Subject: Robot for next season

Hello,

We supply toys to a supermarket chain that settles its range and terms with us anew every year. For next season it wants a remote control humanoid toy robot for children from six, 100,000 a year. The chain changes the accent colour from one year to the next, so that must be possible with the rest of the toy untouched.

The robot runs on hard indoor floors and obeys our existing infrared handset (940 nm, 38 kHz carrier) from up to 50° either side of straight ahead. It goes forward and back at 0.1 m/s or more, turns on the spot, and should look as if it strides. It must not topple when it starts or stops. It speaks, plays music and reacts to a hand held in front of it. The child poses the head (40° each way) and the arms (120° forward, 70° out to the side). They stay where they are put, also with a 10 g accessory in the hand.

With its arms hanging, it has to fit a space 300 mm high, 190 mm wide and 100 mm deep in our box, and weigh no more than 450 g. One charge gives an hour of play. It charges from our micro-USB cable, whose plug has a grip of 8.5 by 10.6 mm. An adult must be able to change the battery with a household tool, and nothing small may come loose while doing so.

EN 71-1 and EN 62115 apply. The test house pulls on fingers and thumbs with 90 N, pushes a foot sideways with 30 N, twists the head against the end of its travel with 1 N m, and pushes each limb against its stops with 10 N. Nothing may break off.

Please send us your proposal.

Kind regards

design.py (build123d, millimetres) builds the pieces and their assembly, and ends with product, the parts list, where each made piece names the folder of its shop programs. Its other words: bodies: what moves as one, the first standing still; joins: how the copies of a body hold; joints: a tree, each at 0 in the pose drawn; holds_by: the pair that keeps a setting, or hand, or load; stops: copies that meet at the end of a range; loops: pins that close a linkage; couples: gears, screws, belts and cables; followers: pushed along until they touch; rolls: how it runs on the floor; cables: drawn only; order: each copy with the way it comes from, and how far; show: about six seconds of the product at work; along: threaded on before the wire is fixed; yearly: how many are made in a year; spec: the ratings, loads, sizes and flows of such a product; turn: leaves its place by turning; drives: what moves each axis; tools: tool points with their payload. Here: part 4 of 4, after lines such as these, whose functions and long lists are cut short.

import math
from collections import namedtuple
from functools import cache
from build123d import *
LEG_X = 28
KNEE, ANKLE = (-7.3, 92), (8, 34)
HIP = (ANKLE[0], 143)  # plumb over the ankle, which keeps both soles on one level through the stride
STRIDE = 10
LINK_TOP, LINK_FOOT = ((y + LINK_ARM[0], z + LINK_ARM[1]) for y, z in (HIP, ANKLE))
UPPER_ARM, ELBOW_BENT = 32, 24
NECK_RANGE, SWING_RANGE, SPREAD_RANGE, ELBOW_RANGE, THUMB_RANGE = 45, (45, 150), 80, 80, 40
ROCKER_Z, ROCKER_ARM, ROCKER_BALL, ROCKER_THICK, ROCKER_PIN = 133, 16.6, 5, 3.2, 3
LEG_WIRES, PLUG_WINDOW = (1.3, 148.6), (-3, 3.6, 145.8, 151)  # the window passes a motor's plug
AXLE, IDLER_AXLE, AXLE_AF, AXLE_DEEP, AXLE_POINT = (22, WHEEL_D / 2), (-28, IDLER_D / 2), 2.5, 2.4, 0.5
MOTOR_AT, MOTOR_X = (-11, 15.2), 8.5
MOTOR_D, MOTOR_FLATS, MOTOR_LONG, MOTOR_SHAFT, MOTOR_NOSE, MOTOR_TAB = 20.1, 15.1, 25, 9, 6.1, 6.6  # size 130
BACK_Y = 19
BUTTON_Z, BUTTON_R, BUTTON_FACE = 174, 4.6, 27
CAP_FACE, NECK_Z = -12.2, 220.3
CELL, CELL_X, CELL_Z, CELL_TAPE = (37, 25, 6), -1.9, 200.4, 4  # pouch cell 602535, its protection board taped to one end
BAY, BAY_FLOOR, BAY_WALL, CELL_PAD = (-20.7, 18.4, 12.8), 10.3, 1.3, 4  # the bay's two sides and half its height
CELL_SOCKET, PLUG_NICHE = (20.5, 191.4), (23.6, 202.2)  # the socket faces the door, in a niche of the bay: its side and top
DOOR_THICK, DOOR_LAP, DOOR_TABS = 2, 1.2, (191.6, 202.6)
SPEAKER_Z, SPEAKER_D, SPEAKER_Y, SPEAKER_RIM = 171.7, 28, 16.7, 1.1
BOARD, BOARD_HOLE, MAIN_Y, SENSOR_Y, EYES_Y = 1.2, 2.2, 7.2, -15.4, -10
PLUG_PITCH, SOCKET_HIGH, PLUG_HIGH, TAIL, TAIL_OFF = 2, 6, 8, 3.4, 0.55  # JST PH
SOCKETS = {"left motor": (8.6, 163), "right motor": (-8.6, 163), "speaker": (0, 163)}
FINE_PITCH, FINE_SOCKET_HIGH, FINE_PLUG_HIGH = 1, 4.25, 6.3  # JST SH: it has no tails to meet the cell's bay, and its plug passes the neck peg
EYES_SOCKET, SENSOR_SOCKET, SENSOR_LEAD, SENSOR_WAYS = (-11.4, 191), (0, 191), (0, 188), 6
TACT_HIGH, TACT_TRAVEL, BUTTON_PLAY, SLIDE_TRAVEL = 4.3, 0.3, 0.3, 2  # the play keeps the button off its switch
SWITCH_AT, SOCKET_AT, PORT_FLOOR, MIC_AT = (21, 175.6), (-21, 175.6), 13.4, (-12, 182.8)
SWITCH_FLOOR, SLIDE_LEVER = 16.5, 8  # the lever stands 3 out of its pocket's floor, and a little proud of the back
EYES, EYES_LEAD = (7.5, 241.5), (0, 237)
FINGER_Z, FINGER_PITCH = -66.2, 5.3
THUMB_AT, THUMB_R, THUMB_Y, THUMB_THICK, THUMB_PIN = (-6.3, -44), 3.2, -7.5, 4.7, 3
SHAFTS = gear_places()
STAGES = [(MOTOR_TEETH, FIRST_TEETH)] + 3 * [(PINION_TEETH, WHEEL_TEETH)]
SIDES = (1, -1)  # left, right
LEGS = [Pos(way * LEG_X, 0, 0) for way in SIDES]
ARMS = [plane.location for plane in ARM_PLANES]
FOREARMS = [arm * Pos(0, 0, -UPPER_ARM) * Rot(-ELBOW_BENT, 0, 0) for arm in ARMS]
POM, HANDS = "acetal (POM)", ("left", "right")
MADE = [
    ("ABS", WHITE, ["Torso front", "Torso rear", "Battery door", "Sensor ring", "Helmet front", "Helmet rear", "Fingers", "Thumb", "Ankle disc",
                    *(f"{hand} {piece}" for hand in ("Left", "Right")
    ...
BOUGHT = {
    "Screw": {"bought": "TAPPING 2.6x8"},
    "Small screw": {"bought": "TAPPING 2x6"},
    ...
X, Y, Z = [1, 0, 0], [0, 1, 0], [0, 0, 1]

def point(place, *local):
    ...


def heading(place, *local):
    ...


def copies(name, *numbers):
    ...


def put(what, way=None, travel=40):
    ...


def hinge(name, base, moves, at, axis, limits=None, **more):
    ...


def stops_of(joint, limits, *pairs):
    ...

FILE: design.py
def arm_words(k):
    """Bodies, joints and assembly of one arm."""
    hand, way, n, arm, forearm = HANDS[k], SIDES[k], k + 1, ARMS[k], FOREARMS[k]
    own = lambda piece: f"{hand.title()} {piece}-1"
    cap_screw, bicep_screw, elbow_screw, forearm_screw, hand_screw = copies("Small screw", *range(13 + 5 * k, 18 + 5 * k))
    peg, swing_ring, thumb_pin, (spread_ring, elbow_ring) = f"Friction peg-{n + 1}", f"Peg ring-{n + 1}", f"Thumb pin-{n}", copies("Face ring", n, n + 2)
    swing, elbow = [-SWING_RANGE[0], SWING_RANGE[1]], [-ELBOW_BENT, ELBOW_RANGE - ELBOW_BENT]
    inward, back, ahead = heading(forearm, -way, 0, 0), heading(forearm, 0, 1, 0), heading(forearm, 0, -1, 0)
    return {
        "bodies": {
            f"{hand} shoulder": [own("cap front"), own("cap rear"), peg, swing_ring, spread_ring, cap_screw],
            f"{hand} upper arm": [own("upper arm outer"), own("upper arm inner"), bicep_screw],
            f"{hand} forearm": [own("forearm outer"), own("forearm inner"), own("hand front"), own("hand rear"), f"Fingers-{n}", f"Hand guard-{n}",
                                f"Thumb ring-{n}", thumb_pin, elbow_ring, elbow_screw, forearm_screw, hand_screw],
            f"{hand} thumb": [f"Thumb-{n}"],
        },
        "joins": [[f"Hand guard-{n}", own("hand front"), "glue"], *([f"Fingers-{n}", own(half), "glue"] for half in ("hand front", "hand rear"))],
        "joints": [
            hinge(f"{hand} swing", "torso", f"{hand} shoulder", point(arm), heading(arm, -1, 0, 0), swing, holds_by=[swing_ring, "Torso front-1"]),
            hinge(f"{hand} spread", f"{hand} shoulder", f"{hand} upper arm", point(arm), [0, -way, 0], [0, SPREAD_RANGE],
                  holds_by=[spread_ring, own("upper arm outer")]),
            hinge(f"{hand} elbow", f"{hand} upper arm", f"{hand} forearm", point(forearm), heading(arm, -1, 0, 0), elbow,
                  holds_by=[elbow_ring, own("upper arm outer")]),
            hinge(f"{hand} thumb", f"{hand} forearm", f"{hand} thumb", point(forearm, way * THUMB_AT[0], THUMB_Y, THUMB_AT[1]), heading(forearm, 0, way, 0),
                  [0, THUMB_RANGE],
                  holds_by=[f"Thumb ring-{n}", f"Thumb-{n}"]),
        ],
        "stops": [
            *stops_of(f"{hand} swing", swing, [peg, "Torso rear-1"]),
            *stops_of(f"{hand} spread", [0, SPREAD_RANGE], [own("upper arm inner"), own("cap front")], [own("upper arm outer"), own("cap front")]),
            *stops_of(f"{hand} elbow", elbow, [own("forearm outer"), own("upper arm outer")]),
            *stops_of(f"{hand} thumb", [0, THUMB_RANGE], [f"Thumb-{n}", own("hand front")]),
        ],
        "tools": [{"on": f"Fingers-{n}", "at": point(forearm, -way * 6, 0, FINGER_Z + 6), "payload_kg": 0.01}],
        "order": [
            {"group": f"{hand} thumb", "steps": [put(f"Thumb-{n}"), put(f"Thumb ring-{n}", back)]},
            {"group": f"{hand} hand", "steps": [put(own("hand front")), put(f"Fingers-{n}", back), put(own("hand rear"), back), put(hand_screw, back),
                                                put(f"@{hand} thumb", ahead), put(thumb_pin, ahead), put(f"Hand guard-{n}", heading(forearm, way, 0, 0))]},
            {"group": f"{hand} upper arm", "steps": [put(own("upper arm outer")), put(own("upper arm inner"), inward), put(bicep_screw, inward)]},
            {"group": f"{hand} lower arm", "steps": [put(own("forearm outer")), put(elbow_ring, inward), put(f"@{hand} upper arm", inward),
                                                     put(f"@{hand} hand", inward),
                                                     put(own("forearm inner"), inward), put([elbow_screw, forearm_screw], inward)]},
            {"group": f"{hand} peg", "steps": [put(peg), put(swing_ring, heading(arm, way, 0, 0))]},
            {"group": f"{hand} arm", "steps": [put(own("cap front")), put(spread_ring, Y), put(f"@{hand} lower arm", Y, 70), put(f"@{hand} peg", Y),
                                               put(own("cap rear"), Y), put(cap_screw, Y)]},
        ],
    }


def leg_words(k):
    """Bodies, joints, drive and assembly of one leg with its foot."""
    hand, way, n, leg = HANDS[k], SIDES[k], k + 1, LEGS[k]
    own, mine = lambda piece: f"{hand.title()} {piece}-1", lambda piece: f"{piece}-{n}"
    pair = lambda piece: copies(piece, 2 * k + 1, 2 * k + 2)
    at = lambda place: point(leg, 0, *place)
    foot, axle, inward, outward, left, right = f"{hand} foot", f"{hand} axle", [-way, 0, 0], [way, 0, 0], X, [-1, 0, 0]
    leg_screws, foot_screws = copies("Screw", *range(7 + 6 * k, 11 + 6 * k)), copies("Screw", 11 + 6 * k, 12 + 6 * k)
    case_screws, pins = copies("Small screw", 9 + 2 * k, 10 + 2 * k), copies("Gear pin", *range(1 + 3 * k, 4 + 3 * k))
    shafts = [f"{hand} rotor", f"{hand} first gear", f"{hand} second gear", f"{hand} third gear", axle]
    gears = [mine("Motor pinion"), mine("First gear"), *pair("Middle gear"), mine("Axle gear")]
    stride, panel_screw = [-STRIDE, STRIDE], f"Small screw-{23 + k}"
    return {
        "bodies": {
            f"{hand} leg": [own("leg outer"), own("leg inner"), own("thigh panel"), mine("Ankle disc"), mine("Ankle ring"), panel_screw, *leg_screws],
            foot: [own("foot outer"), own("foot inner"), mine("Gearbox cover"), mine("Gearbox case"), mine("Motor"), *pins, *case_screws, *foot_screws],
            f"{hand} link": [own("link")],
            shafts[0]: [mine("Motor shaft"), gears[0]],
            **{shaft: [gear] for shaft, gear in zip(shafts[1:4], gears[1:4])},
            axle: [mine("Drive axle"), gears[4], *pair("Drive wheel"), *pair("Tyre")],
            f"{hand} idler": [mine("Idler axle"), *pair("Idler wheel")],
        },
        "joins": [
            [mine("Ankle disc"), own("leg outer"), "glue"], [gears[0], mine("Motor shaft"), "press"],
            *([piece, mine("Drive axle"), "press"] for piece in (gears[4],
                                                                 *pair("Drive wheel"))),  # the hexagon carries the torque, and the shoe shuts the wheels in
            *([tyre, wheel, "press"] for tyre, wheel in zip(pair("Tyre"), pair("Drive wheel"))),  # stretched on
            *([wheel, mine("Idler axle"), "press"] for wheel in pair("Idler wheel")),  # on knurls
        ],
        "joints": [
            hinge(f"{hand} hip", "torso", f"{hand} leg", at(HIP), X, stride, holds_by="load"),  # the feet swing it, by running in turn
            hinge(f"{hand} ankle", f"{hand} leg", foot, at(ANKLE), X, stride),
            hinge(f"{hand} link", "torso", f"{hand} link", at(LINK_TOP), X, stride),
            *(hinge(shaft, foot, shaft, at(place), X) for shaft, place in zip(shafts, SHAFTS)),
            hinge(f"{hand} idler", foot, f"{hand} idler", at(IDLER_AXLE), X),
        ],
        "stops": stops_of(f"{hand} hip", stride, [own("leg inner"), own("link")]),
        "loops": [{"between": [f"{hand} link", foot], "at": at(LINK_FOOT), "axis": X},
                  {"between": [f"{hand} leg", "rocker"], "type": "slot", "at": [way * ROCKER_ARM, HIP[0], ROCKER_Z], "axis": [ROCKER_ARM, 0, way * (ROCKER_Z - HIP[1])], "along": [way * (HIP[1] - ROCKER_Z), 0, ROCKER_ARM]}],
        "couples": [{"follows": shafts[s], "drive": shafts[s + 1], "ratio": -wheel / pinion, "between": gears[s:s + 2]} for s,
                    (pinion, wheel) in reversed(list(enumerate(STAGES)))],
        "drives": [{"joint": axle, "by": [mine("Motor"), mine("Motor shaft")], "rated": 0.023, "peak": 0.032, "speed": 760}],
        "order": [
            {"group": f"{hand} motor", "steps": [put([mine("Motor"), mine("Motor shaft")]), put(gears[0], left)]},
            {"group": f"{hand} idler", "steps": [put(mine("Idler axle")), put(pair("Idler wheel")[0], left), put(pair("Idler wheel")[1], right)]},
            *({"group": f"{hand} wheel {s + 1}", "steps": [put(pair("Drive wheel")[s]), put(pair("Tyre")[s], side)]} for s, side in enumerate((left, right))),
            {"group": f"{hand} axle", "steps": [put(f"@{hand} wheel 2"), put(mine("Drive axle"), left)]},
            {"group": f"{hand} case", "steps": [put(mine("Gearbox case")), put(f"@{hand} axle", right, 60), put(gears[4], left)]},
            {"group": f"{hand} gearbox", "steps": [
                put(mine("Gearbox cover")), put(pins, right), *(put(gear, right) for gear in gears[1:4]), put(f"@{hand} motor", right),
                put(f"@{hand} idler", right), put(f"@{hand} case", right, 60), put(case_screws, right), put(f"@{hand} wheel 1", left)]},
            {"group": f"{hand} outer leg", "steps": [put(own("leg outer")), put(mine("Ankle ring"), inward), put(own("thigh panel"), outward), put(panel_screw, outward),
                                                     put(mine("Ankle disc"), outward)]},
            {"group": f"{hand} leg", "steps": [
                put(own("leg inner")), put(own("link"), outward), put(f"@{hand} gearbox", outward, 60), put(f"@{hand} outer leg", outward), put(leg_screws, inward),
                put(own("foot outer"), outward), put(own("foot inner"), inward), put(foot_screws, inward)]},
        ],
    }


WIRE_D, CELL_WIRE_D, POLES = 0.8, 1, ((1, "red plastic"), (-1, "black plastic"))  # 28 and 26 AWG


def lead(socket, pin, high, finish, *way):
    """A wire from its pin of a plug on the main board; pin: its distance from the plug's middle."""
    return {"d": WIRE_D, "finish": finish, "through": [["torso", [socket[0] + pin, MAIN_Y - BOARD - high, socket[1]], [0, -1, 0]], *way]}


def motor_leads(k):
    """A loop in the chest, then down through the pelvis, close by the hip and ankle axes and behind the link. Hot melt fixes the pair to its gearbox."""
    hand, way, x, (y, z) = HANDS[k], SIDES[k], SIDES[k] * LEG_X, LEG_WIRES
    leg, foot, tab = f"{hand} leg", f"{hand} foot", x + MOTOR_X - MOTOR_LONG - 3
    ends = {1: [[tab - 0.9, -11, 25]], -1: [[tab - 1.2, -14, 23], [tab - 1.2, -14, 13]]}
    return [lead(SOCKETS[f"{hand} motor"], s, PLUG_HIGH, finish,
                 ["torso", [way * 9 + s * 0.6, -5, 167], Z], ["torso", [way * 11 + s * 0.6, -5, 175], Z],
                 ["torso", [way * 11.5 + s * 0.6, -8.2, 178], [0, -1, 0]],
                 ["torso", [way * 11.5 + s * 0.6, -11.4, 174], [0, 0, -1]], ["torso", [way * 11 + s * 0.6, -9.5, 161]],
                 ["torso", [way * 10.4, y + s / 2 - 1.5, 152.5]], ["torso", [way * 14, y + s / 2, z], [way, 0, 0]],
                 [leg, [way * 19.5, y + s / 2, z], [way, 0, 0]], [leg, [x - way * 2 + s / 2, y, 143], [0, 0, -1]], [leg, [x + s / 2, 0, 118]],
                 [leg, [x + s / 2, -0.8, 92]], [leg, [x - 6 + s / 2, 3, 64]],
                 [leg, [x - 14, s / 2 + 2.4, 47]], [leg, [x - 15.4, s / 2 - 2.5, 39]], [foot, [x - 15.8, s / 2 - 7.5, 31.5]],
                 *([foot, place] for place in ends[s]), [foot, [tab, MOTOR_AT[0], MOTOR_AT[1] + s * MOTOR_TAB]]) for s, finish in POLES]


def trunk_leads():
    cell_end, board_back, (x, z) = CELL_X + CELL[0] / 2, SENSOR_Y + BOARD, CELL_SOCKET
    for s, finish in POLES:
        yield {"d": CELL_WIRE_D, "finish": finish, "through": [["torso", [x, MAIN_Y + PLUG_HIGH, z + s], Y], ["torso", [x + 1 - 0.6 * s, 17.8, 195.6]],
                                                               ["torso", [x + 1 - 0.6 * s, 15.4, 199.2 - s]],
                                                               ["torso", [cell_end + 0.2, 13.6, 199.8 - s], [-1, 0, 0]]]}
        yield lead(SOCKETS["speaker"], -s, PLUG_HIGH, finish, ["torso", [-s, -5.6, 160]], ["torso", [-s, -1, 157]], ["torso", [-s, 7, 157.4]],
                   ["torso", [-s, SPEAKER_Y - 3.8, SPEAKER_Z - 8.9]])
        yield lead(EYES_SOCKET, -s * FINE_PITCH / 2, FINE_PLUG_HIGH, finish, ["torso", [-10.6 - s / 2, -4.5, 195]], ["torso", [-5 - s / 2, -1, 204]],
                   ["torso", [-s / 2, 0, 212], Z], ["head", [-s / 2, 0, 225], Z],
                   ["head", [-s, -2, 234]], ["head", [EYES_LEAD[0] - s, EYES_Y + BOARD, EYES_LEAD[1]], [0, -1, 0]])
    for k, colour in enumerate(("black", "yellow", "green", "blue", "white", "red")):  # 100 long: folded here, it reaches the front half while that is held open
        place = k - (SENSOR_WAYS - 1) / 2
        x, down = place * FINE_PITCH, [0, 0, -1]
        yield lead(SENSOR_SOCKET, x, FINE_PLUG_HIGH, f"{colour} plastic", ["torso", [x, -3.4, 187], down], ["torso", [x, -3.4, 168.5], down],
                   ["torso", [x, -6, 165.9], [0, -1, 0]], ["torso", [x, -8.6, 168.5], Z], ["torso", [x, -5, 198], Z], ["torso", [x, -5, 207], Z],
                   ["torso", [x, -7.8, 209.8], [0, -1, 0]], ["torso", [x, -10.6, 207], down], ["torso", [1.6 * x, -10.6, 192], down],
                   ["torso", [place * PLUG_PITCH, board_back, SENSOR_LEAD[1]], [0, -1, 0]])


LIMBS = [words(k) for words in (arm_words, leg_words) for k in (0, 1)]
gathered = lambda word: [entry for limb in LIMBS for entry in limb.get(word, [])]
SOCKET_COPIES, PLUG_COPIES = ([*copies(name, *range(1, len(SOCKETS) + 1)), f"Eye {name.lower()}-1", f"Sensor {name.lower()}-1"] for name in ("Socket", "Plug"))
CELL_JACK, CELL_PLUG = (f"{name}-{len(SOCKETS) + 1}" for name in ("Socket", "Plug"))
AHEAD, BUTTON_TRAVEL = [0, -1, 0], BUTTON_PLAY + TACT_TRAVEL

product = {
    "name": "Infrared remote control humanoid toy robot",
    "yearly": 100000,
    "pieces": {**{name: {"folder": name.lower().replace(" ", "_"), "material": material, "finish": finish} for material, finish, names in MADE
                  for name in names}, **BOUGHT},
    "bodies": {
        "torso": ["Torso front-1", "Torso rear-1"],
        "head": ["Helmet front-1", "Helmet rear-1", "Visor-1", "Ear pod-1", "Ear pod-2", "Eye board-1", "Friction peg-1", "Peg ring-1",
                 *copies("Small screw", 1, 2, 3, 4)],
        "rocker": ["Rocker-1"],
        "button": ["Button-1"],
        "plunger": ["Tact plunger-1"],
        "switch": ["Slide lever-1"],
        **{name: members for limb in LIMBS for name, members in limb["bodies"].items()},
    },
    "joins": [
        ["Chest plate-1", "Torso front-1", "glue"], ["Chest window-1", "Chest plate-1", "glue"], ["Sensor ring-1", "Chest window-1", "glue"],
        ["Left flank trim-1", "Torso front-1", "glue"], ["Right flank trim-1", "Torso front-1", "glue"], ["Visor-1", "Helmet front-1", "glue"],
        ["Ear pod-1", "Helmet front-1", "glue"], ["Ear pod-2", "Helmet front-1", "glue"], ["Cell pad-1", "Battery door-1", "glue"],
        ["Hip clip-1", "Hip shaft-1", "snap"], ["Hip clip-2", "Hip shaft-1", "snap"], ["Slide switch-1", "Main board-1", "solder"],
        ["Tact switch-1", "Sensor board-1", "solder"], ["Receiver-1", "Sensor board-1", "solder"],
        *([socket, "Main board-1", "solder"] for socket in (*SOCKET_COPIES, CELL_JACK)),
        *([plug, socket, "press"] for plug, socket in zip((*PLUG_COPIES, CELL_PLUG), (*SOCKET_COPIES, CELL_JACK))),  # their friction latch
        *gathered("joins"),
    ],
    "joints": [
        hinge("neck", "torso", "head", [0, 0, NECK_Z], Z, [-NECK_RANGE, NECK_RANGE], holds_by=["Peg ring-1", "Torso front-1"]),
        hinge("rocker", "torso", "rocker", [0, HIP[0], ROCKER_Z], Z, [-7, 7]),
        {"name": "button", "type": "slide", "on": "torso", "moves": "button", "at": [0, -BUTTON_FACE, BUTTON_Z], "axis": Y, "range": [0, BUTTON_TRAVEL],
         "holds_by": "hand"},
        {"name": "plunger", "type": "slide", "on": "torso", "moves": "plunger", "at": [0, SENSOR_Y - TACT_HIGH, BUTTON_Z], "axis": Y,
         "range": [0, TACT_TRAVEL]},
        {"name": "power", "type": "slide", "on": "torso", "moves": "switch", "at": [SWITCH_AT[0], SWITCH_FLOOR, SWITCH_AT[1]], "axis": [0, 0, -1],
         "range": [0, SLIDE_TRAVEL],
         "holds_by": ["Slide lever-1", "Slide switch-1"]},
        *gathered("joints"),
    ],
    "stops": [
        *stops_of("neck", [-NECK_RANGE, NECK_RANGE], ["Friction peg-1", "Torso front-1"], ["Friction peg-1", "Torso rear-1"]),
        *stops_of("button", [0, BUTTON_TRAVEL], ["Button-1", "Torso front-1"], ["Button-1", "Tact plunger-1"]),
        *stops_of("power", [0, SLIDE_TRAVEL], ["Slide lever-1", "Slide switch-1"]),
        *gathered("stops"),
    ],
    "followers": [{"joint": "plunger", "between": ["Tact plunger-1", "Button-1"], "toward": -1}],
    "loops": gathered("loops"),
    "couples": gathered("couples"),
    "drives": gathered("drives"),
    "tools": gathered("tools"),
    "rolls": {"along": AHEAD, "wheels": [[f"{hand} {joint}", f"{piece}-{2 * k + 1}"] for k, hand in enumerate(HANDS) for joint,
                                         piece in (("axle", "Tyre"), ("idler", "Idler wheel"))]},
    # Rails: VCC, 3.7 V from the cell through its protection board, plug J1 (2 A), polyfuse F1 (1.1 A) and Q1, Q2; 0.45 A in play, 1.2 A at most.
    # +3V0, 60 mA from regulator U6, feeds controller, sound memory, microphone and sensor board. VBUS, 5 V 0.3 A from USB, feeds the charger only.
    # The slide switch is the stop: it turns Q1 and Q2 off, and with them both drives, and lets the charger work. There are no brakes, encoders or fans.
    # Left motor: driver U3, bridge B, plug J2, a pair down the left leg. Right motor: bridge A, plug J3, a pair down the right leg. 0.16 A each in play.
    # U3 holds each to 0.35 A by its shunt, also in a jam or a reversal. The controller reads both shunts, and lets a foot coast that stays at the limit for 0.5 s.
    # It ramps every start and stop over 0.3 s: 0.05 g, where the idlers would lift at 0.2 g.
    # Speaker: amplifier U5, from the controller's DAC and memory U4, plug J4. Eyes: Q4, plug J5, a pair through the neck peg. Cell: plug J1, behind the door.
    # Receiver, left and right emitter and belly button: a controller pin each, plug J6, six wires. Microphone: amplifier Q3, to the controller's ADC.
    "cables": [*motor_leads(0), *motor_leads(1), *trunk_leads()],
    "order": [
        *gathered("order"),
        {"group": "neck", "steps": [put("Friction peg-1"), put("Peg ring-1", Z)]},
        {"group": "head", "steps": [put("Helmet front-1"), put("Visor-1", AHEAD), put("Eye board-1", Y), put("Small screw-4", Y), put("@neck", Y),
                                    put("Helmet rear-1", Y),
                                    put(copies("Small screw", 1, 2, 3), Y), put("Ear pod-1", X), put("Ear pod-2", [-1, 0, 0])]},
        {"group": "door", "steps": [put("Battery door-1"), put("Cell pad-1", AHEAD)]},
        {"group": "sensors", "steps": [put("Sensor board-1"), put(["Tact switch-1", "Tact plunger-1"], AHEAD), put("Receiver-1", AHEAD), put("Sensor hood-1", AHEAD)]},
        {"group": "controller", "steps": [put("Main board-1"), put(SOCKET_COPIES, AHEAD), put(CELL_JACK, Y), put(["Slide switch-1", "Slide lever-1"], Y)]},
        {"group": "front", "steps": [put("Torso front-1"), put("Chest plate-1", AHEAD), put("Chest window-1", AHEAD), put(copies("Small screw", 25, 26), Y),
                                     put("Sensor ring-1", AHEAD), put("Left flank trim-1", X), put("Right flank trim-1", [-1, 0, 0]), put("Button-1", Y),
                                     put("@sensors", Y), put(copies("Small screw", 5, 6), Y)]},
        # all is laid in the back, where the sockets lie open; the legs' links end in the open too, and the front's flared slots close over them
        put("Torso rear-1"), put("Speaker-1", AHEAD), put("Speaker gasket-1", AHEAD), put("Speaker clamp-1", AHEAD), put("@controller", AHEAD),
        put(copies("Small screw", 7, 8), AHEAD), put("Rocker-1", AHEAD), put("Hip shaft-1", AHEAD), put("@left leg", X, 60), put("@right leg", [-1, 0, 0], 60),
        put(["Hip clip-1", "Hip clip-2"], Y, 30), put("@left arm", AHEAD, 80), put("@right arm", AHEAD, 80), put("@head", AHEAD, 60), put(PLUG_COPIES, AHEAD),
        put("@front", AHEAD, 70), put(copies("Screw", *range(1, 7)), Y), put("Cell-1", Y), put(CELL_PLUG, Y),
        {"put": ["@door"], "turn": {"at": [BAY[0], BACK_Y + DOOR_THICK, CELL_Z], "axis": Z, "angle": 10}, "path": [[1.5, 0.3, 0], [0, 20, 0]]}, put("Door screw-1", Y),
    ],
    "show": [
        {"move": {"button": BUTTON_TRAVEL}, "light": True, "seconds": 0.3},
        {"move": {"button": 0, "roll": 40, "left hip": -STRIDE, "left swing": -25, "right swing": 40, "neck": 25}, "seconds": 0.8},
        {"move": {"roll": 110, "left hip": STRIDE, "left swing": 40, "right swing": -25, "neck": -25}, "seconds": 1},
        {"move": {"roll": 150, "left hip": 0, "left swing": 80, "right swing": 80, "left elbow": 45, "right elbow": 45, "neck": 0}, "seconds": 1},
        {"move": {"roll": 60, "left spread": 55, "right spread": 55, "left thumb": THUMB_RANGE, "right thumb": THUMB_RANGE, "right swing": 140, "neck": 40},
         "seconds": 1.5},
        {"move": {"roll": 0, "neck": 0, **{f"{hand} {joint}": 0 for hand in HANDS for joint in ("swing", "spread", "elbow", "thumb")}}, "seconds": 1.4},
    ],
    "spec": {
        "size": [160, 90, 265], "volts": 3.7, "run_hours": 1,
        "grams": 405,
        "loads": [  # a toy's pull test, and a child's push against each stop; the right side is the left's mirror image
            {"on": "Fingers-1", "newtons": 90, "way": heading(FOREARMS[0], 0, 0, -1)},
            {"on": "Thumb-1", "newtons": 90, "way": heading(FOREARMS[0], 0, -1, 0)},
            {"on": "Left foot outer-1", "newtons": 30, "way": X},
            {"joint": "neck", "newton_metres": 1},
            *({"joint": f"left {joint}", "newtons": 10} for joint in ("swing", "spread", "elbow", "thumb", "hip")),
        ],
    },
}
